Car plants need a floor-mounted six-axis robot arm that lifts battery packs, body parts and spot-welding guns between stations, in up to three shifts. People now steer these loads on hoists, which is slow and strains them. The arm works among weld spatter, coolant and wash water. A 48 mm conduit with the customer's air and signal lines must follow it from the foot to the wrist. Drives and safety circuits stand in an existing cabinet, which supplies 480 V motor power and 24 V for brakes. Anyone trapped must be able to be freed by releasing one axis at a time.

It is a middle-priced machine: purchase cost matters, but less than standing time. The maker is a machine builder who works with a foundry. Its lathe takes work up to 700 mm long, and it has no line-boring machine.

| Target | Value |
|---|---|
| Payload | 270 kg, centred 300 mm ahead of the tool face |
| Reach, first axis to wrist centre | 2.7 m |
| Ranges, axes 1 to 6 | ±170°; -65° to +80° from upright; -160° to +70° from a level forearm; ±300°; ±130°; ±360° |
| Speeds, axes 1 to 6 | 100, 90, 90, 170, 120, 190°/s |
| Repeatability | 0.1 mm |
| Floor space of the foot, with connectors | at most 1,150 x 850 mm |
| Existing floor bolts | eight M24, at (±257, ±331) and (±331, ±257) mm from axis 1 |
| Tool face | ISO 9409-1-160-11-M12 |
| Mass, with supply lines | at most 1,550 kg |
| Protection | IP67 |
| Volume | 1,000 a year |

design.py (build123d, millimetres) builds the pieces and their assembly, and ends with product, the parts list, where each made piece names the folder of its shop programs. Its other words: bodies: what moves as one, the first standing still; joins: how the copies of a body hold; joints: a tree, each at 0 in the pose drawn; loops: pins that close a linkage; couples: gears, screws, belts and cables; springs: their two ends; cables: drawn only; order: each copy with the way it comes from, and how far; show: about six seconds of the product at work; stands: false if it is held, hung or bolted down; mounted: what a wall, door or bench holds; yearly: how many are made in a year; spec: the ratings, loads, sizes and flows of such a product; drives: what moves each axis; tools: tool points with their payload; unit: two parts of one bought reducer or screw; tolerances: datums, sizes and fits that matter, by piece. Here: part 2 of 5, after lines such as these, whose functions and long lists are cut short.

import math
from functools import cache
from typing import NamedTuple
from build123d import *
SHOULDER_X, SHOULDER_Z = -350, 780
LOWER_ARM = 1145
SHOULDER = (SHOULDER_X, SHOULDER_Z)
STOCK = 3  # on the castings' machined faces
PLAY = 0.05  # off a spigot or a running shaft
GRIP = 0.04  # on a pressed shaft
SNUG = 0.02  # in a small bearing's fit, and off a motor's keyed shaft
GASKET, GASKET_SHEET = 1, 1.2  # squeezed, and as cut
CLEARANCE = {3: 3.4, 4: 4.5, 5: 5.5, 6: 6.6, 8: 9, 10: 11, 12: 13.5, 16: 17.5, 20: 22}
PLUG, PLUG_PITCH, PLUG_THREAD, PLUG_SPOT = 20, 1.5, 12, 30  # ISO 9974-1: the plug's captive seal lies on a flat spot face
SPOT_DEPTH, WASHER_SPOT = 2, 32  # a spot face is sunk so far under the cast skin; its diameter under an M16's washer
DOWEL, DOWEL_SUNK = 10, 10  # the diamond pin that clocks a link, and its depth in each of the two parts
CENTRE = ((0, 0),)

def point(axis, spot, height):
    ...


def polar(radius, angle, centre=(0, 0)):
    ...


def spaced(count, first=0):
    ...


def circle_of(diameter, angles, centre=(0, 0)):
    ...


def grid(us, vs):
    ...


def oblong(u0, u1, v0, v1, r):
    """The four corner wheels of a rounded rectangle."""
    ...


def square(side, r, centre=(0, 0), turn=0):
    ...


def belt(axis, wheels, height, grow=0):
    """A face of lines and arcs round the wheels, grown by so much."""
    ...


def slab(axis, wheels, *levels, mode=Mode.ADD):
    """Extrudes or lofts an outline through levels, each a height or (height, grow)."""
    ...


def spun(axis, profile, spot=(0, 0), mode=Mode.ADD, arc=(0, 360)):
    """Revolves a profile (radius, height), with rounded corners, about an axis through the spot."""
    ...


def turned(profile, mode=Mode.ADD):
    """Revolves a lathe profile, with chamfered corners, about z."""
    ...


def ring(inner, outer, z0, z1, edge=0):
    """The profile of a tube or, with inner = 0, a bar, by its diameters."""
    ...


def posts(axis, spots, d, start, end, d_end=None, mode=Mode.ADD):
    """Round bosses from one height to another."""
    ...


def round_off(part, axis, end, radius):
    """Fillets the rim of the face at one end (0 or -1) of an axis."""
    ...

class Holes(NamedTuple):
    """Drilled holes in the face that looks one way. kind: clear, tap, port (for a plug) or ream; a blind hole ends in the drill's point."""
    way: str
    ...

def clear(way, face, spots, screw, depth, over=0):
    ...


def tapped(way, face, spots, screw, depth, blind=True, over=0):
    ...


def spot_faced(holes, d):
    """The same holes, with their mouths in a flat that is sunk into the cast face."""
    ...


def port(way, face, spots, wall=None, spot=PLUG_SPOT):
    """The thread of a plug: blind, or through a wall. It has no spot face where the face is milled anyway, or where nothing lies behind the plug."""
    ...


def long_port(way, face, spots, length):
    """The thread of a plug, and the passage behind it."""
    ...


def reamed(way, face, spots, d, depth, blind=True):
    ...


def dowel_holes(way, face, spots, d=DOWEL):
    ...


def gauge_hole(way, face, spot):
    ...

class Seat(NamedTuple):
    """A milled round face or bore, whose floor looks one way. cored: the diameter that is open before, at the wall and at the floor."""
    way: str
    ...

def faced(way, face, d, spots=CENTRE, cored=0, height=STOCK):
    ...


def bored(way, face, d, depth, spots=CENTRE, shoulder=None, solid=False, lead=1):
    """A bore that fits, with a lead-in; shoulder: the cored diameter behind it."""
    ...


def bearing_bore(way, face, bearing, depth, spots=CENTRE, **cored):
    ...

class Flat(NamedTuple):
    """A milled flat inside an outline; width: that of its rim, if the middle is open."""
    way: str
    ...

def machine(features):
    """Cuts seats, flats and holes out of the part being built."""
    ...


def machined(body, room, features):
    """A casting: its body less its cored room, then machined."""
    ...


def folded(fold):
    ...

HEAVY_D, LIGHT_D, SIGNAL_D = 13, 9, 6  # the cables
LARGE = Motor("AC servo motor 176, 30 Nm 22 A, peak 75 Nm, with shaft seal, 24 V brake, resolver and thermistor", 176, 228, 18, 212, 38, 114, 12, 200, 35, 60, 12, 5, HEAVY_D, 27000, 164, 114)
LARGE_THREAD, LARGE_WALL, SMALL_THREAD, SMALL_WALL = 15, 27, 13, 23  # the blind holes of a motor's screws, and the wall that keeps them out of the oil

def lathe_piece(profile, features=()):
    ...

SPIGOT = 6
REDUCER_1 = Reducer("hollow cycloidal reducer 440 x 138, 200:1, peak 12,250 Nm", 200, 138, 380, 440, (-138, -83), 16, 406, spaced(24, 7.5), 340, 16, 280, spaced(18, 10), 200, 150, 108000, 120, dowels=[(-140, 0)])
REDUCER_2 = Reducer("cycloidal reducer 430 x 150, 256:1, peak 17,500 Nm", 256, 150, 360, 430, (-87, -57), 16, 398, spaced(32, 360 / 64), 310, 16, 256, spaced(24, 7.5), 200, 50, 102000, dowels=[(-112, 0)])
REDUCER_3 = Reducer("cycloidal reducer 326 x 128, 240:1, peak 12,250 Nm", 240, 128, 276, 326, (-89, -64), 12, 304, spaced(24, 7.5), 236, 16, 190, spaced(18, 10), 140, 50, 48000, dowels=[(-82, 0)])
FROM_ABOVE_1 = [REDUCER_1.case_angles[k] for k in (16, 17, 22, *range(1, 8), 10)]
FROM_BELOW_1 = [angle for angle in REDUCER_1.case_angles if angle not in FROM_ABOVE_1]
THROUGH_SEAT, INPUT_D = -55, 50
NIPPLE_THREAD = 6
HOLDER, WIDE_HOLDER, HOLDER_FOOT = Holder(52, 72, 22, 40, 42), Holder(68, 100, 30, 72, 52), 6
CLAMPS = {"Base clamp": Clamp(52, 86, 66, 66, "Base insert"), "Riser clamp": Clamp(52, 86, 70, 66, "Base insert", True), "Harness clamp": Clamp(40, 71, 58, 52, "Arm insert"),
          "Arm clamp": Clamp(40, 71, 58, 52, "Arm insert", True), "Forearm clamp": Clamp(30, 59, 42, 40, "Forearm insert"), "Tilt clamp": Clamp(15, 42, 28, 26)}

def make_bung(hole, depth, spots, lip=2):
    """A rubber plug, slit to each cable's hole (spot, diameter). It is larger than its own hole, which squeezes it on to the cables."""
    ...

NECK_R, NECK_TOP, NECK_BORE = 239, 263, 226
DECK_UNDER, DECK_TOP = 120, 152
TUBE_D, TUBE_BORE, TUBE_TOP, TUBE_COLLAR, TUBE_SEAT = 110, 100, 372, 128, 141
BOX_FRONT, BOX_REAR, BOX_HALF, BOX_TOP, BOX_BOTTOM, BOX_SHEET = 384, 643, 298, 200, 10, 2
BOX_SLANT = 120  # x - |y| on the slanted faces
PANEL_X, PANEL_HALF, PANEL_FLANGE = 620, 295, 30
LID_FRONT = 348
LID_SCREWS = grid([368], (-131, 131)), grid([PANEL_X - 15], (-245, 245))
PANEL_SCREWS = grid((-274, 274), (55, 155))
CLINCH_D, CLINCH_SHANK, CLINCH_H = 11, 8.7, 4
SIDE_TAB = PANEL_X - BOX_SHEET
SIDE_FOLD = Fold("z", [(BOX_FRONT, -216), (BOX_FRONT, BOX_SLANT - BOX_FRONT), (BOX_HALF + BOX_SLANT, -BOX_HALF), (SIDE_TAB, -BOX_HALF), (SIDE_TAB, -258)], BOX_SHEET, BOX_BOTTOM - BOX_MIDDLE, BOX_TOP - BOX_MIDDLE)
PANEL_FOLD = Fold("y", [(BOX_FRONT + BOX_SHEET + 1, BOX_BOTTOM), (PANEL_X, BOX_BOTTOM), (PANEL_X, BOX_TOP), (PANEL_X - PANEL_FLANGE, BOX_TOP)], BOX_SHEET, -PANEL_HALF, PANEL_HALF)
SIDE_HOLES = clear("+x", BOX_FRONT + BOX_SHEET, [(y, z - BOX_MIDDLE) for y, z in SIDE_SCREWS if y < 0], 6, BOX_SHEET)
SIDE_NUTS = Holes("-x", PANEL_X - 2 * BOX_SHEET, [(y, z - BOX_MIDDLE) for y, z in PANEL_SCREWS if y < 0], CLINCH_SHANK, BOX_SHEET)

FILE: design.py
def make_box_side():
    """The left side; turned over, it is the right one."""
    tab, half = SIDE_TAB, SIDE_FOLD.end
    with BuildPart() as side:
        folded(SIDE_FOLD)
        for way in (-1, 1):  # the tab lies between the panel's flanges
            slab("x", oblong(-BOX_HALF, 0, *sorted((way * (half - 6), way * half)), 0), tab - 2 * BOX_SHEET - 1, tab, mode=Mode.SUBTRACT)
        machine([SIDE_HOLES, SIDE_NUTS])
    return side.part


# The sockets on the rear panel: place, window and screws. The box only guards them and drains: each has a sealed hood at its back, with a gland for every cable
SOCKETS = {"Power socket": ((60, 70), (112, 36), (130, 32)), "Wrist power socket": ((60, 130), (65, 36), (83, 32)), "Signal socket": ((-60, 80), (30, 30), (32, 32)), "User socket": ((-150, 80), (52, 52), (52, 52))}
SOCKET_HOLES = clear("+x", PANEL_X, [spot for (u, v), _, (w, h) in SOCKETS.values() for spot in grid((u - w / 2, u + w / 2), (v - h / 2, v + h / 2))], 4, BOX_SHEET)
PANEL_HOLES = clear("+x", PANEL_X, PANEL_SCREWS, 6, BOX_SHEET)
PANEL_EARTH = clear("+x", PANEL_X, [(230, 120)], 8, BOX_SHEET)
PANEL_DRAIN = Holes("+x", PANEL_X, [(190, 44)], 30.5, BOX_SHEET)
BASE_CLAMP = (410, 30)
FLOOR_NUTS = Holes("-z", BOX_BOTTOM, CLAMPS["Base clamp"].holes(BASE_CLAMP), CLINCH_SHANK, BOX_SHEET)
PANEL_NUTS = Holes("-z", BOX_TOP - BOX_SHEET, LID_SCREWS[1], CLINCH_SHANK, BOX_SHEET)
LID_HOLES = clear("+z", BOX_SHEET, LID_SCREWS[0] + LID_SCREWS[1], 6, BOX_SHEET)


def socket_window(spot, window):
    (u, v), (w, h) = spot, window
    return Holes("+x", PANEL_X, [spot], w, BOX_SHEET) if w == h else Flat("+x", PANEL_X - BOX_SHEET, oblong(u - w / 2, u + w / 2, v - h / 2, v + h / 2, 2))


def make_connector_panel():
    with BuildPart() as panel:
        folded(PANEL_FOLD)
        for side in (-1, 1):  # its floor follows the slanted sides
            corners = [(BOX_FRONT, BOX_FRONT - BOX_SLANT - 4), (BOX_HALF + BOX_SLANT + 4, BOX_HALF), (BOX_FRONT, BOX_HALF)]
            slab("z", [(x, side * y, 0) for x, y in corners[::side]], BOX_BOTTOM, BOX_BOTTOM + BOX_SHEET, mode=Mode.SUBTRACT)
        machine([PANEL_HOLES, PANEL_EARTH, PANEL_DRAIN, PANEL_NUTS, FLOOR_NUTS, SOCKET_HOLES, *(socket_window(spot, window) for spot, window, _ in SOCKETS.values())])
    return panel.part


def make_box_lid():
    with BuildPart() as lid:
        corners = [(LID_FRONT + 4, LID_FRONT - BOX_SLANT - 2), (BOX_HALF + BOX_SLANT + 2, BOX_HALF - 4), (BOX_REAR - 4, BOX_HALF - 4)]
        slab("z", [(x, -y, 4) for x, y in corners] + [(x, y, 4) for x, y in corners[::-1]], 0, BOX_SHEET)
        machine([LID_HOLES])
    return lid.part


def make_clinch_nut():
    return lathe_piece([(3, -0.9), (CLINCH_SHANK / 2, -0.9), (CLINCH_SHANK / 2, 0), (CLINCH_D / 2, 0), (CLINCH_D / 2, CLINCH_H), (3, CLINCH_H)])


SOCKET_FLANGE, SOCKET_BACK, SOCKET_GLAND = 8, 40, 14
SOCKET_CABLES = {"Power socket": [(-42, 0, 13), (-16, 0, 13), (10, 0, 13), (44, 8, 5), (44, -8, 5)], "Wrist power socket": [(-20, 0, 9), (0, 0, 9), (20, 0, 9)], "Signal socket": [(-7, 0, 6), (7, 0, 6)], "User socket": []}


def socket_threads(screws):
    return tapped("+z", 0, grid((-screws[0] / 2, screws[0] / 2), (-screws[1] / 2, screws[1] / 2)), 4, SOCKET_FLANGE, False)


def make_socket(name):
    """A keyed socket whose flange lies behind the panel; its shroud stands out along +z."""
    _, window, screws = SOCKETS[name]
    w, h = window[0] / 2 - 0.5, window[1] / 2 - 0.5
    with BuildPart() as socket:
        slab("z", oblong(-screws[0] / 2 - 6, screws[0] / 2 + 6, -max(screws[1] / 2 + 6, h + 3), max(screws[1] / 2 + 6, h + 3), 4), -SOCKET_FLANGE, 0)
        if w > h:
            slab("z", oblong(-w, w, -h, h, 3), -SOCKET_BACK, BOX_REAR - PANEL_X + BOX_SHEET)
            slab("z", oblong(-w, w, -h, h, 3), (6, -2), (30, -2), mode=Mode.SUBTRACT)
        else:
            posts("z", CENTRE, 2 * w, -SOCKET_BACK, 20)
            posts("z", CENTRE, 2 * w - 4, 6, 30, mode=Mode.SUBTRACT)
        slab("z", oblong(-2, 2, h - 4, h - 1, 0), 5, 18)
        for u, v, d in SOCKET_CABLES[name]:
            posts("z", [(u, v)], d + 7, -SOCKET_BACK, -SOCKET_BACK - SOCKET_GLAND, d + 4)
        machine([socket_threads(screws)])
    return socket.part


# ---------------------------------------------------------------- frame
FRAME_BOTTOM, FRAME_SEAT, CHAMBER_ROOF, FRAME_DECK = 268, DECK_TOP + REDUCER_1.length, 342, 360
DECK_R, FRAME_PARTING = 249, 335
CHAMBER_D = 366
MOTOR_1_OFFSET, MOTOR_1_ANGLE, MOTOR_1_Z = 158, -57, 437
MOTOR_1 = polar(MOTOR_1_OFFSET, MOTOR_1_ANGLE)
HUB_2 = 112  # y of the lower arm's face on reducer 2
CHEEK_IN, CHEEK_FLOOR, MOTOR_2_Y, CHEEK_RIM, FRAME_SIDE = HUB_2 + REDUCER_2.flange_at[0], -47, -66, -72, -250
CHEEK = [(*SHOULDER, 220), (-410, 585, 95), (-245, 400, 60), (-108, 370, 30), (-158, 670, 80)]
CHEEK_OUT = [(*SHOULDER, 198), (-392, 585, 92), (-245, 400, 58), (-26, 370, 30), (-136, 670, 76)]
HORN_ROOT = [(-406, 551, 16), (-402, 521, 20)]  # the rounds in which the cheek's front wall and the back of the front horn run into the ring of reducer 2
TRUNNION, BALANCER_Y = (380, 602), 235
EAR_R, EAR_IN, EAR_OUT, EAR_SEAT, EAR_THROAT = 68, 190, 259, 200, 76  # from the balancer's middle
PIVOT_BEARING = (45, 85, 28)  # sealed, self-aligning, and greased through the groove of its outer ring
NIPPLE_Y, NIPPLE_TOP = EAR_SEAT + PIVOT_BEARING[2] / 2, TRUNNION[1] + EAR_R + 4
TUBE_SEAL = (TUBE_D, 130, 12)
SEAL_SEAT = CHAMBER_ROOF + TUBE_SEAL[2]
STOP_PIN, STOP_D, STOP_BOSS, STOP_TIP, STOP_BLOCK = (-305, 0), 42, 312, 187, 88
STOP_DEPTH, STOP_SCREW_Z = 105, 400
BRACKET_PAD = oblong(108, 262, 188, 302, 12)
# The pad grows out of the whole quarter of the ring, from its lower rim to the deck. The root's outlines, by height: both heels, and the pad's outer corners
PAD_ROOT = {FRAME_BOTTOM + 4: [(-40, 212, 20), (218, 10, 16), (190, 146, 12), (92, 220, 12)], 316: [(-52, 217, 20), (228, 10, 16), (256, 286, 12), (116, 288, 12)]}
PAD_RIM = [(-56, 222.5, 20), (232, 10, 17), (263, 293, 12), (118, 293, 12)]
BRACKET_SCREWS, BRACKET_DOWELS, BRACKET_SUNK = grid((126, 244), (212, 278)), grid((126, 244), [245]), 20
BOARD_BOX = [(-297, 428, 8), (-120, 428, 8), (-120, 552, 8), (-268, 552, 8), (-297, 518, 8)]
BOX_FACE, BOX_FLOOR = -185, -122
BOX_SCREWS = [(-296, 429), (-121, 429), (-121, 551), (-282, 534)]
BOX_GLAND, GLAND_D = (-148, 490), 44
BOARD_2_POSTS = grid((-280, -184), (446, 514))
WELL_TOP = 464
FRAME_BOSSES = ((0, 324), -230, FRAME_SIDE), ((-335, 612), MOTOR_2_Y + STOCK + 1, -156)  # oil of axis 1 and of axis 2
DECK_SCREWS, WELL_SCREWS = ([spot for spot in circle_of(REDUCER_1.case_circle, FROM_ABOVE_1) if (spot[1] < -150) == sunk] for sunk in (False, True))
CREST = [(-425, 998, 12), (-400, 930, 12), (-100, 660, 12), (-54, 740, 12), (-54, 838, 12), (-262, 988, 12), (-405, 1010, 12)]
CREST_FRONT, GAUGE_2, GAUGE_2_BOSS = -4, (245, 77), 60  # a gauge pin slides through this boss into the lower arm when axis 2 stands at zero
FRAME_EARTH = polar(222, 135)
HARNESS_BOSS, HARNESS_BOSS_TOP = (-110, 112), 378
RISER_BOSS = (0, 100)
HARNESS_BOSS_HOLES, RISER_BOSS_HOLES = (circle_of(36, (0, 180), boss) for boss in (HARNESS_BOSS, RISER_BOSS))


def sheared(profile):
    """A side profile (y, z) drawn along the cheek, rising toward the rear."""
    return Solid.extrude(belt("x", profile, -700), (900, 0, 180))


@cache
def frame_shoulder():
    with BuildPart() as shoulder:
        loft([belt("y", CHEEK, CHEEK_IN + STOCK), belt("y", CHEEK, -15), belt("y", CHEEK_OUT, CHEEK_RIM - 1), belt("y", CHEEK_OUT, FRAME_SIDE - 1)], ruled=True)
        add(sheared([(FRAME_SIDE, 200, 0), (60, 200, 0), (60, 1100, 0), (CHEEK_RIM, 1100, 0), (CHEEK_RIM - 300, 660, -300), (FRAME_SIDE + 30, 335, 30)]), mode=Mode.INTERSECT)
        with BuildPart(mode=Mode.SUBTRACT):  # the bay of motor 2
            slab("y", CHEEK_OUT, (MOTOR_2_Y + STOCK, -16), (FRAME_SIDE - 5, -16))
            slab("x", [(-260, 388, 0), (-170, 420, 0), (-140, 500, 0), (MOTOR_2_Y + STOCK, 590, 0), (MOTOR_2_Y + STOCK, 1100, 0), (-260, 1100, 0)], -700, 100, mode=Mode.INTERSECT)
            slab("z", square(LARGE.side + 40, 44, MOTOR_1, MOTOR_1_ANGLE), 300, 1100, mode=Mode.SUBTRACT)
            posts("z", CENTRE, 174, 300, 1100, mode=Mode.SUBTRACT)
            slab("z", oblong(-116, 40, -270, -160, 0), 300, WELL_TOP, mode=Mode.SUBTRACT)
        with BuildPart(mode=Mode.SUBTRACT):  # the hollow under the reducer
            slab("y", [*HORN_ROOT, (-265, 380, 20), (-116, 380, 20), (-116, 690, 12), (*SHOULDER, -218)], -230, 60)
            slab("x", [(-220, 340, 0), (60, 340, 0), (60, 760, 0), (-48, 760, 0), (-50, 584, 0), (-128, 493, 0), (-159, 409, 0), (-220, 386, 0)], -700, 100, mode=Mode.INTERSECT)
        slab("z", square(LARGE.side + 22, 32, MOTOR_1, MOTOR_1_ANGLE), MOTOR_1_Z - 8, 1100, mode=Mode.SUBTRACT)
        posts("z", CENTRE, 150, 300, 1100, mode=Mode.SUBTRACT)
        slab("z", [(*spot, 19) for spot in WELL_SCREWS], FRAME_DECK - 1, 1100, mode=Mode.SUBTRACT)
        slab("z", [(*spot, 26) for spot in WELL_SCREWS], FRAME_DECK + 62, 1100, mode=Mode.SUBTRACT)  # room for the holder of the cutter that faces their seats
        slab("z", oblong(-130, -30, -152, -96, 14), FRAME_DECK - 1, 424, mode=Mode.SUBTRACT)
        slab("z", oblong(-125, -70, -204, -168, 8), FRAME_DECK - 1, 393, mode=Mode.SUBTRACT)
        slab("y", BOARD_BOX, (BOX_FACE - STOCK, 3), (FRAME_SIDE - 20, 3), mode=Mode.SUBTRACT)
    return shoulder.part


@cache
def frame_body():
    near = BALANCER_Y - EAR_OUT, BALANCER_Y - EAR_IN
    with BuildPart() as frame:
        spun("z", [(0, FRAME_BOTTOM - STOCK), (NECK_R, FRAME_BOTTOM - STOCK), (NECK_R + 2, 300, 60), (DECK_R, FRAME_PARTING), (DECK_R - 1, FRAME_DECK, 8), (0, FRAME_DECK)])
        add(frame_shoulder())
        slab("y", CREST, CREST_FRONT, CHEEK_IN - 2)
        slab("z", [(-190, -54, 3), (-48, 0, 3), (-190, 0, 3)], 832, 846)  # its rib
        slab("y", [(*polar(*GAUGE_2, SHOULDER), 18), (*polar(200, GAUGE_2[1], SHOULDER), 24)], CREST_FRONT, CHEEK_IN - 2)
        posts("y", [polar(*GAUGE_2, SHOULDER)], 34, CHEEK_IN - 3, GAUGE_2_BOSS, 32)
        with BuildPart():  # the front horn, which the damper meets
            slab("y", [(-496, 603, 5), (-530, 562, 5), (-319, 351, 0), (-215, 322, 10), (-195, 350, 5), (-285, 405, -20), (-440, 555, 5)], 20, 150)
            slab("x", [(0, 280, 0), (70, 280, 0), (70, 380, 0), (152, 540, 0), (152, 700, 0), (0, 700, 0)], -600, -100, mode=Mode.INTERSECT)
        slab("y", [(-123, 743, 5), (-150, 665, 5), (-95, 660, 5), (-82, 737, 5)], 15, 150)  # the rear horn
        slab("z", square(STOP_BLOCK, 26, STOP_PIN), STOP_BOSS - STOCK, STOP_BOSS + STOP_DEPTH + 10)
        slab("z", [(*STOP_PIN, 18), (-220, 0, 18)], STOP_BOSS + 4, 372)
        slab("z", square(LARGE.side - 4, 18, MOTOR_1, MOTOR_1_ANGLE), (320, -8), (FRAME_PARTING, 2), (MOTOR_1_Z + STOCK, -1))
        slab("y", square(LARGE.side - 4, 14, SHOULDER), MOTOR_2_Y + STOCK + 1, MOTOR_2_Y - STOCK)
        slab("y", BOARD_BOX, BOX_FLOOR + 14, BOX_FACE - STOCK)
        slab("y", [(*TRUNNION, EAR_R - 6), (200, 530, 25), (165, 350, 5), (240, 325, 5), (350, 410, -90)], -10, 30)
        spun("y", [(0, near[0] - STOCK), (EAR_R, near[0] - STOCK, 8), (EAR_R, near[1], 5), (0, near[1])], TRUNNION)
        posts("z", [(TRUNNION[0], BALANCER_Y - NIPPLE_Y)], 24, TRUNNION[1], NIPPLE_TOP, 20)
        loft([*(belt("z", wheels, z) for z, wheels in PAD_ROOT.items()), belt("z", PAD_RIM, FRAME_PARTING), belt("z", PAD_RIM, FRAME_DECK, -1)], ruled=True)
        slab("z", BRACKET_PAD, FRAME_DECK - 1, FRAME_DECK + STOCK + 2)
        for spots in (HARNESS_BOSS_HOLES, RISER_BOSS_HOLES):
            slab("z", [(*spot, 12) for spot in spots], FRAME_DECK - 1, HARNESS_BOSS_TOP)
        for spot, root, face in FRAME_BOSSES:
            posts("y", [spot], 40, root, face, 34)
    return frame.part


@cache
def frame_room():
    """The two gear chambers, the board box and the cored bores."""
    with BuildPart() as room:
        case, seal = REDUCER_1.flange / 2 - STOCK, TUBE_SEAL[1] / 2 - STOCK
        spun("z", [(0, FRAME_BOTTOM - STOCK), (case, FRAME_BOTTOM - STOCK), (case, FRAME_SEAT - STOCK), (CHAMBER_D / 2, FRAME_SEAT - STOCK), (CHAMBER_D / 2, CHAMBER_ROOF, 10),
                   (seal, CHAMBER_ROOF), (seal, SEAL_SEAT - STOCK), (TUBE_D / 2 + 4, SEAL_SEAT - STOCK), (TUBE_D / 2 + 4, FRAME_DECK), (0, FRAME_DECK)])
        spun("z", [(0, 300), (INPUT_D / 2 + 4, 300), (INPUT_D / 2 + 4, CHAMBER_ROOF), (72, 376, 10), (72, 412, 6), (LARGE.pilot / 2 - STOCK, 420), (LARGE.pilot / 2 - STOCK, MOTOR_1_Z + STOCK), (0, MOTOR_1_Z + STOCK)], MOTOR_1)
        body, pilot = REDUCER_2.body / 2 - STOCK, LARGE.pilot / 2 - STOCK
        spun("y", [(0, MOTOR_2_Y - STOCK), (pilot, MOTOR_2_Y - STOCK), (pilot, CHEEK_FLOOR), (body, CHEEK_FLOOR), (body, CHEEK_IN + STOCK), (REDUCER_2.flange / 2 + 6, CHEEK_IN + STOCK),
                   (REDUCER_2.flange / 2 + 6, 160), (0, 160)], SHOULDER)
        posts("y", LARGE.holes(SHOULDER), 26, CHEEK_FLOOR - 1, MOTOR_2_Y + LARGE_WALL, mode=Mode.SUBTRACT)
        slab("y", BOARD_BOX, (BOX_FLOOR, -8), (BOX_FACE - STOCK, -8))
        posts("y", BOX_SCREWS, 18, BOX_FLOOR, BOX_FACE - STOCK, mode=Mode.SUBTRACT)
        posts("y", BOARD_2_POSTS, 12, BOX_FLOOR, BOX_FLOOR - 10, mode=Mode.SUBTRACT)
        posts("z", [STOP_PIN], STOP_D - 2 * STOCK, STOP_BOSS - STOCK, STOP_BOSS + STOP_DEPTH + 3)
        posts("y", [BOX_GLAND], GLAND_D, BOX_FLOOR, -60)
        posts("y", [TRUNNION], PIVOT_BEARING[1] - 2 * STOCK, BALANCER_Y - EAR_OUT - STOCK, BALANCER_Y - EAR_SEAT - STOCK)
        posts("y", [TRUNNION], EAR_THROAT, BALANCER_Y - EAR_SEAT - STOCK, BALANCER_Y - EAR_IN)
    return room.part


FRAME_DECK_PLUGS = port("+z", FRAME_DECK, circle_of(270, (30, 70)), FRAME_DECK - CHAMBER_ROOF)
FRAME_CHEEK_PLUGS = port("-y", MOTOR_2_Y + STOCK, circle_of(300, (90, 146), SHOULDER), CHEEK_FLOOR - MOTOR_2_Y - STOCK)
MOTOR_2_HOLES = tapped("-y", MOTOR_2_Y, LARGE.holes(SHOULDER), LARGE.screw, LARGE_THREAD)
FRAME_DOWELS = reamed("+z", FRAME_DECK + 2, BRACKET_DOWELS, 16, BRACKET_SUNK + 1)
FRAME_PORTS = [hole for (spot, _, face), length in zip(FRAME_BOSSES, (72, 115)) for hole in long_port("-y", face, [spot], length)]
SPARE_PORT = port("-y", FRAME_SIDE, [(-68, 389)])  # blind
FRAME_UNDERSIDE = [faced("-z", FRAME_BOTTOM, 2 * NECK_R + 4, cored=REDUCER_1.flange - 2 * STOCK), bored("-z", FRAME_BOTTOM, REDUCER_1.flange, FRAME_SEAT - FRAME_BOTTOM, shoulder=CHAMBER_D),
                   bored("-z", CHAMBER_ROOF, TUBE_SEAL[1], TUBE_SEAL[2], shoulder=TUBE_D + 8), Flat("-z", STOP_BOSS, square(STOP_BLOCK + 4, 28, STOP_PIN)), bored("-z", STOP_BOSS, STOP_D, STOP_DEPTH, [STOP_PIN])]
FRAME_TOPSIDE = [Flat("+z", MOTOR_1_Z, square(LARGE.side, 20, MOTOR_1, MOTOR_1_ANGLE), 45), bored("+z", MOTOR_1_Z, LARGE.pilot, 6, [MOTOR_1]),
                 Flat("+z", FRAME_DECK + 2, oblong(106, 264, 186, 304, 14))]
FRAME_INSIDE = [faced("+y", CHEEK_IN, REDUCER_2.flange + 8, [SHOULDER], REDUCER_2.body - 2 * STOCK), bored("+y", CHEEK_IN, REDUCER_2.body, CHEEK_IN - MOTOR_2_Y - LARGE_WALL - 1, [SHOULDER])]
FRAME_OUTSIDE = [Flat("-y", MOTOR_2_Y, square(LARGE.side, 16, SHOULDER), 45), bored("-y", MOTOR_2_Y, LARGE.pilot, 6, [SHOULDER]), Flat("-y", BOX_FACE, [(u, v, r + 2) for u, v, r in BOARD_BOX], 26),
                 faced("-y", BALANCER_Y - EAR_OUT, 2 * EAR_R + 4, [TRUNNION], PIVOT_BEARING[1] - 2 * STOCK), bearing_bore("-y", BALANCER_Y - EAR_OUT, PIVOT_BEARING, EAR_OUT - EAR_SEAT, [TRUNNION], shoulder=EAR_THROAT)]
FRAME_DECK_HOLES, FRAME_WELL_HOLES = (spot_faced(clear("+z", FRAME_DECK, spots, 16, FRAME_DECK - FRAME_SEAT), WASHER_SPOT) for spots in (DECK_SCREWS, WELL_SCREWS))
STOP_SCREW = clear("-x", STOP_PIN[0] - STOP_BLOCK / 2, [(STOP_PIN[1], STOP_SCREW_Z)], 8, (STOP_BLOCK - STOP_D) / 2 + 1)


def grease_way(side):
    """The thread of a nipple on top of an ear, and the passage to the bearing."""
    spots = [(TRUNNION[0], BALANCER_Y + side * NIPPLE_Y)]
    return [tapped("+z", NIPPLE_TOP, spots, 8, NIPPLE_THREAD + 2), Holes("+z", NIPPLE_TOP, spots, 4, NIPPLE_TOP - TRUNNION[1] - PIVOT_BEARING[1] / 2 + 1)]


FRAME_HOLES = [FRAME_DECK_HOLES, FRAME_WELL_HOLES, tapped("-z", FRAME_SEAT, circle_of(REDUCER_1.case_circle, FROM_BELOW_1), REDUCER_1.case_screw, 27), STOP_SCREW, *grease_way(-1),
               gauge_hole("+y", NECK_R + 2, (0, FRAME_BOTTOM + 12)), reamed("-y", CREST_FRONT, [polar(*GAUGE_2, SHOULDER)], DOWEL, GAUGE_2_BOSS - CREST_FRONT, False), tapped("+z", FRAME_DECK, [FRAME_EARTH], 8, 14),
               SPARE_PORT, tapped("+z", MOTOR_1_Z, LARGE.holes(MOTOR_1, MOTOR_1_ANGLE), LARGE.screw, LARGE_THREAD), MOTOR_2_HOLES,
               tapped("+y", CHEEK_IN, REDUCER_2.case_holes(SHOULDER), REDUCER_2.case_screw, 29), tapped("+z", FRAME_DECK + 2, BRACKET_SCREWS, 16, 27), FRAME_DOWELS,
               tapped("-y", BOX_FACE, BOX_SCREWS, 5, 14), tapped("-y", BOX_FLOOR - 10, BOARD_2_POSTS, 3, 9), tapped("+z", HARNESS_BOSS_TOP, HARNESS_BOSS_HOLES + RISER_BOSS_HOLES, 8, 16)]


def make_frame():
    return machined(frame_body(), frame_room(), [FRAME_DECK_PLUGS, FRAME_CHEEK_PLUGS, *FRAME_UNDERSIDE, *FRAME_TOPSIDE, *FRAME_INSIDE, *FRAME_OUTSIDE, *FRAME_HOLES, *FRAME_PORTS])


STOP_PIN_PROFILE = ring(0, STOP_D - PLAY, STOP_TIP, STOP_BOSS + STOP_DEPTH, 2)
STOP_PIN_HOLE = tapped("-x", -STOP_D / 2, [(0, STOP_SCREW_Z)], 8, 19)


def make_stop_pin():
    return lathe_piece(STOP_PIN_PROFILE, [STOP_PIN_HOLE])


# ---------------------------------------------------------------- pivot bracket, about the far trunnion
BRACKET_SOLE, BRACKET_FOOT, BRACKET_BOSS_Y = FRAME_DECK + 2, FRAME_DECK + 32, 505
BRACKET_BOSSES, BRACKET_JOINT = grid((318, 358), (472, 512)), BALANCER_Y + EAR_SEAT + STOCK
# The leg carries half of the springs' 33 kN. Its sections: middle, direction, width and depth
BRACKET_LEG = [((185, 222, 381), (0, 1, 0), 76, 32), ((185, 300, 394), (0, 1, 0), 84, 60), ((258, 386, 420), (0.45, 0.8, 0.4), 92, 60), ((336, 450, 496), (0.2, 0.3, 1), 100, 54), ((379, 460, 600), (0, 0, 1), 114, 48)]
BRACKET_HAUNCH = {296: oblong(112, 258, BRACKET_SOLE + 1, BRACKET_FOOT - 1, 6), 384: oblong(232, 292, 396, 428, 12)}  # by y: it spreads the leg over the foot's whole width


@cache
def bracket_body():
    far = BALANCER_Y + EAR_IN, BALANCER_Y + EAR_OUT
    with BuildPart() as bracket:
        slab("z", BRACKET_PAD, BRACKET_SOLE - STOCK, (BRACKET_FOOT, -1))
        loft([belt("z", oblong(-w / 2, w / 2, -h / 2, h / 2, 12), 0).moved(Plane(middle, x_dir=(z, 0, -x) if z > y else (y, -x, 0), z_dir=(x, y, z)).location) for middle, (x, y, z), w, h in BRACKET_LEG], ruled=True)
        loft([belt("y", wheels, y) for y, wheels in BRACKET_HAUNCH.items()], ruled=True)
        spun("y", [(0, far[0]), (EAR_R - 0.5, far[0], 5), (EAR_R, BRACKET_JOINT), (EAR_R - 2, far[1] + STOCK, 8), (0, far[1] + STOCK)], TRUNNION)
        posts("z", [(TRUNNION[0], BALANCER_Y + NIPPLE_Y)], 24, TRUNNION[1], NIPPLE_TOP, 20)
        posts("y", BRACKET_BOSSES, 30, 440, BRACKET_BOSS_Y, 24)
    return bracket.part


@cache
def bracket_room():
    with BuildPart() as room:
        posts("y", [TRUNNION], PIVOT_BEARING[1] - 2 * STOCK, BALANCER_Y + EAR_SEAT + STOCK, BALANCER_Y + EAR_OUT + STOCK)
        posts("y", [TRUNNION], EAR_THROAT, BALANCER_Y + EAR_IN, BALANCER_Y + EAR_SEAT + STOCK)
    return room.part


BRACKET_BOSS_HOLES = tapped("+y", BRACKET_BOSS_Y, BRACKET_BOSSES, 8, 16)
BRACKET_UNDERSIDE = [Flat("-z", BRACKET_SOLE, oblong(106, 264, 186, 304, 14))]
BRACKET_OUTSIDE = [faced("+y", BALANCER_Y + EAR_OUT, 2 * EAR_R + 4, [TRUNNION], PIVOT_BEARING[1] - 2 * STOCK), bearing_bore("+y", BALANCER_Y + EAR_OUT, PIVOT_BEARING, EAR_OUT - EAR_SEAT, [TRUNNION], shoulder=EAR_THROAT)]
BRACKET_FOOT_HOLES = spot_faced(clear("+z", BRACKET_FOOT, BRACKET_SCREWS, 16, BRACKET_FOOT - BRACKET_SOLE), WASHER_SPOT)
BRACKET_HOLES = [BRACKET_FOOT_HOLES, reamed("+z", BRACKET_FOOT, BRACKET_DOWELS, 16, BRACKET_FOOT - BRACKET_SOLE, False), BRACKET_BOSS_HOLES, *grease_way(1)]


def make_pivot_bracket():
    return machined(bracket_body(), bracket_room(), [*BRACKET_UNDERSIDE, *BRACKET_OUTSIDE, *BRACKET_HOLES])


# The ears' shoulders locate the balancer, so a cap bears no load. It is pushed in by hand, and an O-ring, squeezed by a fifth, holds and seals it
CAP_SPIGOT, CAP_SPIGOT_D = EAR_OUT - EAR_SEAT - PIVOT_BEARING[2] - 1, PIVOT_BEARING[1] - 0.15
CAP_SEAL, CAP_SEAL_Z, CAP_GROOVE_D, CAP_GROOVE_W = (80, 3), -10, 80.2, 4
PIVOT_CAP = [(0, 0), (36, 0), (36, -CAP_SPIGOT, 0.5), (CAP_SPIGOT_D / 2, -CAP_SPIGOT, 1), (CAP_SPIGOT_D / 2, 0), (50, 0), (50, 2), (56, 2), (56, 8, 2), (0, 8)]  # a lever goes under its rim


def make_pivot_cap():
    with BuildPart() as cap:
        turned(PIVOT_CAP)
        turned(ring(CAP_GROOVE_D, PIVOT_BEARING[1], CAP_SEAL_Z - CAP_GROOVE_W / 2, CAP_SEAL_Z + CAP_GROOVE_W / 2), Mode.SUBTRACT)
    return cap.part


# ---------------------------------------------------------------- board box
COVER_FACE, COVER_BACK, COVER_WALL = BOX_FACE - GASKET, -245, 5
BUTTONS = [(-228, 515), (-200, 515), *grid([-172], range(515, 445, -23))]
BUTTON_D, BUTTON_SEAT, BUTTON_SEAL, BUTTON_NUT = 12, COVER_BACK + 1, (12, 1.5), (14, 3)
VENT, VENT_BOSS = (-225, 456), 13
BOARD_1_Y, BOARD_T = COVER_BACK + 22, 1.6
BOARD_1_POSTS = [(-246, 533), (-154, 533), (-154, 455), (-246, 490)]


@cache
def board_cover_body():
    with BuildPart() as cover:
        slab("y", BOARD_BOX, COVER_FACE + STOCK, (COVER_BACK, -2))
        round_off(cover, "y", 0, 4)
    return cover.part


@cache
def board_cover_room():
    with BuildPart() as room:
        slab("y", BOARD_BOX, (COVER_FACE + STOCK, -COVER_WALL), (COVER_BACK + COVER_WALL, -COVER_WALL - 2))
        posts("y", BOX_SCREWS, 17, COVER_BACK, COVER_FACE + STOCK, 14, Mode.SUBTRACT)
        posts("y", BOARD_1_POSTS, 10, COVER_BACK, BOARD_1_Y, 8, Mode.SUBTRACT)
        posts("y", [VENT], 32, COVER_BACK, COVER_BACK + VENT_BOSS, 30, Mode.SUBTRACT)
    return room.part


BOARD_COVER_INSIDE = [Flat("+y", COVER_FACE, [(u, v, r + 2) for u, v, r in BOARD_BOX], 26), tapped("+y", BOARD_1_Y, BOARD_1_POSTS, 3, 9)]
BOARD_COVER_SCREWS = clear("-y", COVER_BACK + 6, BOX_SCREWS, 5, COVER_FACE - COVER_BACK - 6)

BOARD_COVER_OUTSIDE = [Seat("-y", COVER_BACK + 6, 10, 6, BOX_SCREWS), Seat("-y", BUTTON_SEAT, 20, 1, BUTTONS), Holes("-y", BUTTON_SEAT, BUTTONS, BUTTON_D + 0.2, COVER_WALL)]
VENT_PORT = port("-y", COVER_BACK, [VENT], VENT_BOSS)


def make_board_cover():
    return machined(board_cover_body(), board_cover_room(), [*BOARD_COVER_INSIDE, *BOARD_COVER_OUTSIDE, BOARD_COVER_SCREWS, VENT_PORT])


def gasket(wheels, width, holes):
    """A flat gasket on z = 0, with eyes round its holes."""
    with BuildPart() as piece:
        slab("z", wheels, 0, GASKET_SHEET)
        with BuildPart(mode=Mode.SUBTRACT):
            slab("z", wheels, (0, -width), (GASKET_SHEET, -width))
            for spots, d in holes:
                posts("z", spots, d + 8, 0, GASKET_SHEET, mode=Mode.SUBTRACT)
        machine([Holes("+z", GASKET_SHEET, spots, d, GASKET_SHEET) for spots, d in holes])
    return piece.part


def make_board_gasket():
    return gasket(BOARD_BOX, 7, [(BOX_SCREWS, CLEARANCE[5])])


def make_button():
    """A nut draws its bezel on to an O-ring; its pins' face lies on the board. The bezel stands over the plunger, so that only a fingertip releases a brake."""
    bore, cord = BUTTON_SEAL
    return lathe_piece([(0, BUTTON_SEAT - BOARD_1_Y), (BUTTON_D / 2, BUTTON_SEAT - BOARD_1_Y, 0.5), (BUTTON_D / 2, 0.8 * cord), (bore / 2 + 1.3 * cord, 0.8 * cord), (bore / 2 + 1.3 * cord, 0),
                        (9, 0), (9, 6, 1), (7, 6), (7, 3), (5, 3), (5, 4.5, 1), (0, 4.5)])


def make_vent():
    return lathe_piece([(4, -PLUG_THREAD), (PLUG / 2, -PLUG_THREAD, 1), (PLUG / 2, 0), (13, 0), (13, 6, 1.5), (7, 6), (7, 4), (0, 4), (0, 2), (4, 2)])


GLAND_DEPTH = 14
GLAND_HOLES = circle_of(27, spaced(8))


def make_gland():
    return make_bung(GLAND_D, GLAND_DEPTH, [(spot, SIGNAL_D) for spot in GLAND_HOLES])


# The boards are drawn as seen from their parts' side
BRAKE_BOARD = [(-252, -539, 0), (-148, -539, 0), (-148, -434, 0), (-190, -434, 0), (-192, -478, -2), (-252, -480, 0)]
BRAKE_BOARD_HOLES = Holes("+z", BOARD_T, [(x, -z) for x, z in BOARD_1_POSTS], 3.2, BOARD_T)
MEASURING_BOARD = oblong(-286, -178, 440, 520, 2)
MEASURING_BOARD_HOLES = Holes("+z", BOARD_T, BOARD_2_POSTS, 3.2, BOARD_T)
CELL = (-273.5, 485)
CELL_HOLES = Holes("+z", BOARD_T, circle_of(17, (90, 270), CELL), 3.2, BOARD_T)  # for the pegs of its holder
BRAKE_SUPPLY, BRAKE_LINK, MEASURING_LINK, BUS_SOCKET = (-205, -490), (-200, -531), (-232, 514), (-184, 480)
RESOLVER_SOCKETS = grid((-256, -232, -208), (445, 455))


def board(outline, *holes):
    with BuildPart() as piece:
        slab("z", outline, 0, BOARD_T)
        machine(holes)
    return piece.part


def make_brake_board():
    return board(BRAKE_BOARD, BRAKE_BOARD_HOLES)


def make_measuring_board():
    return board(MEASURING_BOARD, MEASURING_BOARD_HOLES, CELL_HOLES)


# ---------------------------------------------------------------- balancer: origin between its trunnions, the rod toward -x
BALANCER_SPAN = math.dist(SHOULDER, TRUNNION)
BALANCER_TILT = math.degrees(math.atan2(SHOULDER_Z - TRUNNION[1], TRUNNION[0] - SHOULDER_X))
CRANK = 235
EYE_X = CRANK - BALANCER_SPAN
BARREL_R, BARREL_BORE, NOSE_X, SPRING_FLOOR, TAIL_X, TAIL_R = 168, 160, -425, -368, 227, 190
BALANCER_SHELL = [(0, NOSE_X - STOCK), (84, NOSE_X - STOCK, 4), (88, -408, 8), (120, -404, 4), (124, -394, 4), (150, -388, 15), (156, -378), (174, -377, 8), (174, -350, 6), (BARREL_R, -340, 10), (BARREL_R, 169, 20), (TAIL_R, 189, 8),
                  (TAIL_R, TAIL_X + STOCK), (0, TAIL_X + STOCK)]
GUIDE_D, GUIDE_FLANGE, GUIDE_END, ROD_D, BUSH = 90, 16, -150, 50, (50, 58, 50)
WIPER = (ROD_D, 62, 7)
GUIDE_SCREWS, TAIL_SCREWS = circle_of(128, spaced(4, 45)), circle_of(344, spaced(8, 22.5))
TAIL_COVER_T, TAIL_CAP_SCREWS = 10, circle_of(110, spaced(4, 45))
PISTON_X, PISTON_T, SEAT_T = 213, 10, 6
SPRING_SEAT = SPRING_FLOOR + SEAT_T
ROD_NOSE, ROD_THREAD, ROD_THREAD_L = -452, 36, 84
# Together 54 N/mm: 20.3 kN with the arm upright and 32.7 kN at full stroke. They take 4,100 Nm off axis 2 at 35 degrees and 7,600 Nm at 80 degrees,
# so that with 270 kg 300 mm before the flange its drive holds at least 6,710 Nm at the worst angle, of its 6,800. They are of opposite hands.
# They are shot-peened, work between 525 and 870 MPa, and stop 90 and 94 mm before solid. Their maker coils them hot, presets them and grinds their ends
# Turned pilots centre both ends of each. At full stroke, swollen by 4.5 and 3.5 mm, they keep 5.7 mm a side from the barrel and 8 from each other; they sag by 1.
SPRINGS = {"Outer spring": (27, 304, 7.4), "Inner spring": (21, 234, 9.5)}  # wire, outside, active coils
SPRING_PRELOAD, PILOT_H, PILOT_PLAY = 376, 8, 1.5
SPRING_FITTED = {"Outer spring": PISTON_X - SPRING_SEAT, "Inner spring": PISTON_X - PILOT_H - SPRING_SEAT}
OUTER_PILOT, INNER_PILOT = (outside / 2 - wire - PILOT_PLAY for wire, outside, _ in SPRINGS.values())
INNER_CUP, SEAT_R = SPRINGS["Inner spring"][1] / 2 + PILOT_PLAY, 153
# An M16 draws each pin's collar on to its boss with 100 kN, which keeps it shut up to 1,300 Nm; the springs bring 440 Nm.
PIN_D, PIN_COLLAR, PIN_FACE, PIN_DEPTH = 50, 70, EAR_IN - 3, 6
LIFTING_EYES = [(-105, 180), (95, -188)]


@cache
def balancer_body():
    with BuildPart() as housing:
        spun("x", BALANCER_SHELL)
        for side in (-1, 1):
            spun("y", [(0, side * 130), (62, side * 130), (55, side * (PIN_FACE + STOCK), 5), (0, side * (PIN_FACE + STOCK))])
            slab("z", [(-260, side * (BARREL_R - 9), 8), (-40, side * (BARREL_R - 5), 16)], (-12, -2), 0, (12, -2))  # the rib along each side
        for x, z in LIFTING_EYES:
            slab("y", [(x, z, 19), (x, math.copysign(150, z), 30)], (-12, -1), 0, (12, -1))
        for side in (-1, 1):
            posts("x", [polar(194, 90 + side * 55)], 30, 187, 207)
    return housing.part


@cache
def balancer_room():
    with BuildPart() as room:
        spun("x", [(0, NOSE_X - STOCK), (GUIDE_D / 2 - STOCK, NOSE_X - STOCK), (GUIDE_D / 2 - STOCK, -396), (76, -395, 6), (90, SPRING_FLOOR), (BARREL_BORE, SPRING_FLOOR, 4), (BARREL_BORE, TAIL_X + STOCK), (0, TAIL_X + STOCK)])
    return room.part


BALANCER_EYES = Holes("+y", 12, LIFTING_EYES, 14, 24)
BALANCER_EARS = Holes("+x", 207, [polar(197, 90 + side * 55) for side in (-1, 1)], 11, 21)
BALANCER_NOSE = [faced("-x", NOSE_X, 172, cored=GUIDE_D - 2 * STOCK), bored("-x", NOSE_X, GUIDE_D, 32)]
BALANCER_TAIL = [faced("+x", TAIL_X, 2 * TAIL_R + 4, cored=2 * BARREL_BORE)]
BALANCER_SIDES = [[faced(way, side * PIN_FACE, 114), bored(way, side * PIN_FACE, PIN_D, PIN_DEPTH, solid=True)] for way, side in (("+y", 1), ("-y", -1))]
BALANCER_HOLES = [tapped("-x", NOSE_X, GUIDE_SCREWS, 10, 18), tapped("+x", TAIL_X, TAIL_SCREWS, 12, 21),
                  *(tapped(way, side * (PIN_FACE - PIN_DEPTH), CENTRE, 16, PIN_FACE - PIN_DEPTH - BARREL_BORE + 1, False) for way, side in (("+y", 1), ("-y", -1)))]


def make_balancer_housing():
    return machined(balancer_body(), balancer_room(), [BALANCER_EYES, BALANCER_EARS, *BALANCER_NOSE, *BALANCER_TAIL, *BALANCER_SIDES[0], *BALANCER_SIDES[1], *BALANCER_HOLES])


PIN_END = EAR_SEAT + PIVOT_BEARING[2] + 0.2
PIN_WASHER = (17, 50, 3)  # ISO 7093: it lies on the pin's end, and keeps the bearing's inner ring
PIVOT_PIN = [(CLEARANCE[16] / 2, PIN_FACE - PIN_DEPTH + 1), ((PIN_D - SNUG) / 2, PIN_FACE - PIN_DEPTH + 1, 1), ((PIN_D - SNUG) / 2, PIN_FACE), (PIN_COLLAR / 2, PIN_FACE, 0.5), (PIN_COLLAR / 2, EAR_SEAT - 3, 1),
             (27, EAR_SEAT - 3), (27, EAR_SEAT), ((PIVOT_BEARING[0] + GRIP) / 2, EAR_SEAT), ((PIVOT_BEARING[0] + GRIP) / 2, PIN_END, 1), (CLEARANCE[16] / 2, PIN_END)]


def make_pivot_pin():
    return lathe_piece(PIVOT_PIN)


TAIL_COVER = [(*spot, 18) for spot in TAIL_SCREWS]
TAIL_COVER_HOLES = clear("+z", TAIL_COVER_T, TAIL_SCREWS, 12, TAIL_COVER_T)
TAIL_COVER_TAPPED = tapped("+z", TAIL_COVER_T, TAIL_CAP_SCREWS, 8, TAIL_COVER_T, False)


def make_balancer_cover():
    with BuildPart() as cover:
        slab("z", TAIL_COVER, 0, TAIL_COVER_T)
        machine([TAIL_COVER_HOLES, TAIL_COVER_TAPPED, Holes("+z", TAIL_COVER_T, CENTRE, 70, TAIL_COVER_T)])
    return cover.part


TAIL_CAP = [(36, 0, 1), (66, 0, 1), (66, 6, 1), (44, 6), (40, 14, 1), (0, 14), (0, 8), (36, 8)]
TAIL_CAP_HOLES = clear("+z", 6, TAIL_CAP_SCREWS, 8, 6)


def make_balancer_cap():
    return lathe_piece(TAIL_CAP, [TAIL_CAP_HOLES])


def make_balancer_gasket():
    with BuildPart() as piece:
        slab("z", TAIL_COVER, 0, GASKET_SHEET)
        machine([Holes("+z", GASKET_SHEET, CENTRE, 2 * BARREL_BORE, GASKET_SHEET), clear("+z", GASKET_SHEET, TAIL_SCREWS, 12, GASKET_SHEET)])
    return piece.part


def make_cap_gasket():
    return lathe_piece(ring(2 * TAIL_CAP[0][0], 2 * TAIL_CAP[1][0], 0, GASKET_SHEET), [clear("+z", GASKET_SHEET, TAIL_CAP_SCREWS, 8, GASKET_SHEET)])


# The rod's pieces are drawn along z, which points to the rear.
GUIDE_L, GUIDE_TUBE = GUIDE_END - NOSE_X, 70
ROD_GUIDE = [(WIPER[1] / 2, -GUIDE_FLANGE, 0.5), (80, -GUIDE_FLANGE, 2), (80, 0, 0.5), ((GUIDE_D - PLAY) / 2, 0), ((GUIDE_D - PLAY) / 2, 34, 1), (GUIDE_TUBE / 2, 50), (GUIDE_TUBE / 2, GUIDE_L, 1), (BUSH[1] / 2, GUIDE_L, 0.5),
             (BUSH[1] / 2, GUIDE_L - BUSH[2]), (27, GUIDE_L - BUSH[2]), (27, BUSH[2] - 6), (BUSH[1] / 2, BUSH[2] - 6), (BUSH[1] / 2, WIPER[2] - GUIDE_FLANGE), (WIPER[1] / 2, WIPER[2] - GUIDE_FLANGE)]
GUIDE_HOLES = clear("-z", -GUIDE_FLANGE, GUIDE_SCREWS, 10, GUIDE_FLANGE)
ROD_END = -4  # from the springs' seat on the piston
ROD_L = PISTON_X + ROD_END - ROD_NOSE
ROD = [(ROD_THREAD / 2 - 1.5, 0), ((ROD_D - PLAY) / 2, 0, 1.5), ((ROD_D - PLAY) / 2, ROD_L, 1), (0, ROD_L), (0, ROD_THREAD_L + 12), (ROD_THREAD / 2 - 1.5, ROD_THREAD_L + 12)]
ROD_END_HOLE = tapped("+z", ROD_L, CENTRE, 20, 36)
PISTON = [(ROD_D / 2, -20, 1), (45, -20), (86, -2 * PILOT_H), (INNER_PILOT, -2 * PILOT_H, 2), (INNER_PILOT, -PILOT_H), (OUTER_PILOT, -PILOT_H, 2), (OUTER_PILOT, 0), (SEAT_R, 0, 1), (SEAT_R, 6, 1),
          (100, PISTON_T), (11, PISTON_T, 0.5), (11, ROD_END), (ROD_D / 2, ROD_END)]
# The front seat lies on the housing's wall, centred by the rod guide. Its rim stands between the springs
SEAT_RING = [(GUIDE_TUBE / 2 + 0.1, -SEAT_T, 1), (SEAT_R, -SEAT_T, 1), (SEAT_R, 0, 1), (OUTER_PILOT, 0), (OUTER_PILOT, PILOT_H, 1.5), (INNER_CUP, PILOT_H, 1.5), (INNER_CUP, 0), (GUIDE_TUBE / 2 + 0.1, 0, 0.5)]


def make_rod_guide():
    return lathe_piece(ROD_GUIDE, [GUIDE_HOLES])


def make_rod():
    with BuildPart() as rod:
        turned(ROD)
        posts("z", CENTRE, ROD_THREAD, 0, ROD_THREAD_L, mode=Mode.SUBTRACT)  # M36 x 3, for the rod end
        machine([ROD_END_HOLE])
    return rod.part


def make_bush():
    return lathe_piece(ring(*BUSH[:2], 0, BUSH[2], 0.5))


def make_piston():
    return lathe_piece(PISTON)


def make_spring_seat():
    return lathe_piece(SEAT_RING)


def coil(name):
    wire, outside, _ = SPRINGS[name]
    return lathe_piece(ring(outside - 2 * wire, outside, 0, SPRING_FITTED[name]))


def make_outer_spring():
    return coil("Outer spring")


def make_inner_spring():
    return coil("Inner spring")


EYE_PIN_D, EYE_BALL, EYE_W, EYE_R, EYE_SHANK = 35, 47, 25, 41, 140  # rod end ISO 12240-4, 35 x M36
CLEVIS_GAP, CLEVIS_W = ROD_D + 4, 106


def make_rod_end():
    with BuildPart() as eye:
        slab("y", [(0, 0, EYE_R), (0, 52, 15)], -10.5, 10.5)
        turned(ring(0, ROD_THREAD, 46, EYE_SHANK, 2))
        posts("y", CENTRE, EYE_BALL + PLAY, -20, 20, mode=Mode.SUBTRACT)
    return eye.part


def make_rod_end_ball():
    return lathe_piece(ring(EYE_PIN_D, EYE_BALL, -EYE_W / 2, EYE_W / 2, 1))


# The pin's shoulder nips the ball against a spacer, which stands on a face milled through the outer cheek's bore; its length is chosen to suit.
EYE_SHOULDER, EYE_FLANGE, EYE_FLOOR = 46, 10, -CLEVIS_GAP / 2 - 2
EYE_STEP = (EYE_W - CLEVIS_W) / 2
EYE_PIN = [(0, -CLEVIS_W), ((EYE_PIN_D - SNUG) / 2, -CLEVIS_W, 2), ((EYE_PIN_D - SNUG) / 2, EYE_STEP), ((EYE_SHOULDER - SNUG) / 2, EYE_STEP, 2), ((EYE_SHOULDER - SNUG) / 2, 0), (40, 0, 0.5), (40, EYE_FLANGE, 1), (0, EYE_FLANGE)]
EYE_PIN_SCREWS = circle_of(64, (90, 270))
EYE_PIN_HOLES = clear("+z", EYE_FLANGE, EYE_PIN_SCREWS, 8, EYE_FLANGE)
EYE_SPACER = [(EYE_PIN_D / 2 + 0.15, EYE_FLOOR, 0.3), (EYE_SHOULDER / 2 - 0.2, EYE_FLOOR, 0.5), (EYE_SHOULDER / 2 - 0.2, -EYE_W / 2, 2), (EYE_PIN_D / 2 + 0.15, -EYE_W / 2, 1)]


def make_eye_pin():
    return lathe_piece(EYE_PIN, [EYE_PIN_HOLES])


def make_eye_spacer():
    return lathe_piece(EYE_SPACER)


# ---------------------------------------------------------------- lower arm: origin on axis 2
ARM_IN, ARM_PARTING, ARM_OUT, ARM_WALL = 228, 290, 435, 9
HUB_3 = 214  # y of its face on reducer 3
HUB_FLOOR = 32
ELBOW = (0, LOWER_ARM)
ARM_OUTLINE = [(0, 0, 192), (1673, 400, -1500), (*ELBOW, 168), (-1673, 400, -1500)]
ARM_SIDE = [(60, -260, 20), (250, -260, 20), (ARM_OUT - 300, 270, 300), (ARM_OUT - 400, 880, 400), (315, 1330, 20), (60, 1330, 20)]
EYE = polar(CRANK, -BALANCER_TILT)
OVAL, OVAL_SIZE, ARM_BOSS_Y = (0, 470), (70, 104), ARM_IN - 14
ARM_BOSSES = grid((-76, 76), (OVAL[1] - 82, OVAL[1] + 82))
ARM_HOLDERS = grid([20], (330, 850))
LOW_CLAMP = (0, 300)  # the harness, inside the wall
LOW_CLAMP_PAD, ARM_DIMPLE = ARM_IN - 3, (70, 290)
HIGH_CLAMP, ARM_EARTH = (-20, 790), (-50, 290)
DAMPER_RADIUS_2, DAMPER_Y_2, DAMPER_ANGLES_2 = 243, 135, (140, 63)
DAMPER_RADIUS_3, DAMPER_Y_3, DAMPER_ANGLES_3 = 212, 182, (211, 194)
# The lug of axis 3's dampers stands on a foot of twice its width, which runs into the flare and passes behind the striker
LUG_FOOT_3, LUG_FOOT_ANGLES_3 = [(140, HUB_3 + 2), (DAMPER_RADIUS_3 + 10, HUB_3 + 2, 6), (DAMPER_RADIUS_3 + 10, 236, 10), (165, 282), (140, 282)], (184, 218)
GAUGE_3 = 188, sum(DAMPER_ANGLES_3) / 2


def oval(grow=0):
    r = OVAL_SIZE[0] / 2
    return [(OVAL[0], OVAL[1] + side * (OVAL_SIZE[1] / 2 - r), r + grow) for side in (-1, 1)]


def arm_shank(wall):
    with BuildPart() as shank:
        slab("y", ARM_OUTLINE, (ARM_IN + wall, -wall - 4), (ARM_PARTING, -wall), (ARM_OUT - wall, -wall - 24 + wall / 5))
        round_off(shank, "y", 0, 32 - wall)
        round_off(shank, "y", -1, 28 - wall)
        slab("x", ARM_SIDE, (-300, 1 - wall), (300, 1 - wall), mode=Mode.INTERSECT)
    return shank.part


@cache
def lower_arm_body():
    with BuildPart() as arm:
        add(arm_shank(0))
        spun("y", [(0, HUB_2 - STOCK), (170, HUB_2 - STOCK), (174, 150), (188, 262), (0, 262)])
        spun("y", [(0, HUB_3 - STOCK), (140, HUB_3 - STOCK), (160, 245), (0, 245)], ELBOW)
        with BuildPart():  # the ledge over reducer 2, and the flare under reducer 3
            spun("y", [(160, 162), (222, 162), (250, ARM_IN, 20), (255, 262), (160, 262)], arc=(35, 145))
            spun("y", [(168, 197), (205, 197), (268, ARM_IN + 1), (268, 262), (164, 262)], ELBOW, arc=(215, 325))
            slab("y", ARM_OUTLINE, (150, -9), (ARM_PARTING, -1), mode=Mode.INTERSECT)
        for start, end in ((124, DAMPER_ANGLES_2[0]), (DAMPER_ANGLES_2[1], 82)):
            spun("y", [(165, HUB_2 + 2), (DAMPER_RADIUS_2 + 23, HUB_2 + 2, 6), (DAMPER_RADIUS_2 + 23, 160, 6), (222, 184), (165, 184)], arc=(start, end))
        spun("y", [(172, DAMPER_Y_3 - 22), (DAMPER_RADIUS_3 + 24, DAMPER_Y_3 - 22, 6), (DAMPER_RADIUS_3 + 24, 215, 10), (165, 270), (150, 270), (150, 222), (172, 222)], ELBOW, arc=DAMPER_ANGLES_3[::-1])
        spun("y", LUG_FOOT_3, ELBOW, arc=LUG_FOOT_ANGLES_3)
        for angle in (158, 200):  # the gussets of the hub
            spun("y", [(165, HUB_2 + 6), (175, HUB_2 + 6), (198, 215, 8), (186, 255), (165, 255)], arc=(angle, angle + 4))
        slab("y", [(*EYE, 48), (160, 60, 10), (120, -130, 10)], (BALANCER_Y - CLEVIS_W / 2, -2), BALANCER_Y + CLEVIS_W / 2 + STOCK)
        posts("y", ARM_BOSSES, 24, ARM_BOSS_Y, ARM_IN + 1, 34)
        slab("y", [(*spot, 12) for spot in CLAMPS["Arm clamp"].holes(LOW_CLAMP, 90)], LOW_CLAMP_PAD, (ARM_IN + 1, 2))
        posts("y", [ARM_DIMPLE], 28, ARM_OUT - 3, ARM_OUT + 1, 38, Mode.SUBTRACT)
    return arm.part


@cache
def lower_arm_room():
    with BuildPart() as room:
        add(arm_shank(ARM_WALL))
        slab("y", oblong(-250, 250, 90, LOWER_ARM - 70, 0), 100, 500, mode=Mode.INTERSECT)
        posts("y", ARM_BOSSES, 34, ARM_IN, ARM_IN + 22, 26, Mode.SUBTRACT)
        posts("y", [ELBOW], 248, HUB_3, HUB_3 + HUB_FLOOR + STOCK, mode=Mode.SUBTRACT)
        for reducer, spot, face, floor, mouth in ((REDUCER_2, (0, 0), HUB_2, 157, 180), (REDUCER_3, ELBOW, HUB_3, 134, 153)):
            bore = reducer.spigot / 2 - STOCK
            spun("y", [(0, face - STOCK), (bore, face - STOCK), (bore, face + HUB_FLOOR + STOCK), (floor, face + HUB_FLOOR + STOCK, 5), (mouth, ARM_OUT + 5), (0, ARM_OUT + 5)], spot)
        spun("y", [(150, 183), (210, 183, 8), (232, ARM_IN + 14), (150, ARM_IN + 14)], arc=(52, 128))  # inside the ledge
        slab("y", oval(), ARM_IN, ARM_IN + 30)
        with BuildPart():  # the clevis
            slab("y", oblong(60, 320, -220, 140, 0), BALANCER_Y - CLEVIS_GAP / 2, BALANCER_Y + CLEVIS_GAP / 2)
            posts("y", CENTRE, 374, 100, 400, mode=Mode.SUBTRACT)
            posts("y", CENTRE, 600, 100, 400, mode=Mode.INTERSECT)
            slab("y", [(170, 72, 0), (120, -150, 0), (320, -150, 0), (320, 72, 0)], 100, 400, mode=Mode.INTERSECT)
    return room.part


ARM_BOSS_HOLES = [tapped("-y", ARM_BOSS_Y, ARM_BOSSES, 12, 36, False), tapped("+y", ARM_OUT, ARM_BOSSES, 12, ARM_WALL, False)]
ARM_INSIDE = [faced("-y", HUB_2, 344, cored=REDUCER_2.spigot - 2 * STOCK), bored("-y", HUB_2, REDUCER_2.spigot, SPIGOT + 2),
              faced("-y", HUB_3, 290, [ELBOW], REDUCER_3.spigot - 2 * STOCK), bored("-y", HUB_3, REDUCER_3.spigot, SPIGOT + 2, [ELBOW])]
EYE_DRILL = Holes("+y", BALANCER_Y + CLEVIS_W / 2 + STOCK, [EYE], EYE_PIN_D - STOCK, CLEVIS_W + STOCK)
ARM_OUTSIDE = [faced("+y", HUB_2 + HUB_FLOOR, 286, cored=REDUCER_2.spigot - 2 * STOCK), faced("+y", HUB_3 + HUB_FLOOR, 220, [ELBOW], REDUCER_3.spigot - 2 * STOCK),
               faced("+y", BALANCER_Y + CLEVIS_W / 2, 84, [EYE]), bored("+y", BALANCER_Y + CLEVIS_W / 2, EYE_SHOULDER, CLEVIS_W / 2 - EYE_FLOOR, [EYE])._replace(cored=(EYE_DRILL.d,) * 2),
               bored("+y", BALANCER_Y + EYE_FLOOR, EYE_PIN_D, CLEVIS_W / 2 + EYE_FLOOR + 1, [EYE], lead=0)._replace(cored=(EYE_DRILL.d,) * 2)]
HUB_2_HOLES = clear("+y", HUB_2 + HUB_FLOOR, REDUCER_2.out_holes(), REDUCER_2.out_screw, HUB_FLOOR)
HUB_3_HOLES = clear("+y", HUB_3 + HUB_FLOOR, REDUCER_3.out_holes(ELBOW), REDUCER_3.out_screw, HUB_FLOOR)
HUB_2_DOWEL, HUB_3_DOWEL = dowel_holes("-y", HUB_2, REDUCER_2.dowels), dowel_holes("-y", HUB_3, [(u, LOWER_ARM - v) for u, v in REDUCER_3.dowels])
ARM_CLAMP_HOLES = [clear(way, face, CLAMPS["Arm clamp"].holes(spot, 90), 6, wall) for way, face, spot, wall in
                   (("-y", LOW_CLAMP_PAD, LOW_CLAMP, ARM_IN + ARM_WALL - LOW_CLAMP_PAD), ("+y", ARM_OUT, HIGH_CLAMP, ARM_WALL))]
ARM_HOLES = [HUB_2_HOLES, HUB_3_HOLES, HUB_2_DOWEL, HUB_3_DOWEL, *ARM_CLAMP_HOLES, tapped("+y", ARM_OUT, [ARM_EARTH], 8, ARM_WALL, False),
             dowel_holes("-y", HUB_2 + 2, [polar(*GAUGE_2)]), dowel_holes("-y", DAMPER_Y_3 - 22, [polar(*GAUGE_3, ELBOW)]), tapped("+y", ARM_OUT, [spot for holder in ARM_HOLDERS for spot in HOLDER.holes(holder, 90)], 6, ARM_WALL, False),
             tapped("+y", BALANCER_Y + CLEVIS_W / 2, [(EYE[0] + u, EYE[1] + v) for u, v in EYE_PIN_SCREWS], 8, 17)]


def damper_seat(centre, radius, y, angle, side):
    """On the face of a lug; side 1 looks toward rising angles."""
    return Plane(point("y", polar(radius, angle, centre), y), x_dir=(0, 1, 0), z_dir=point("y", polar(side, angle + 90), 0))
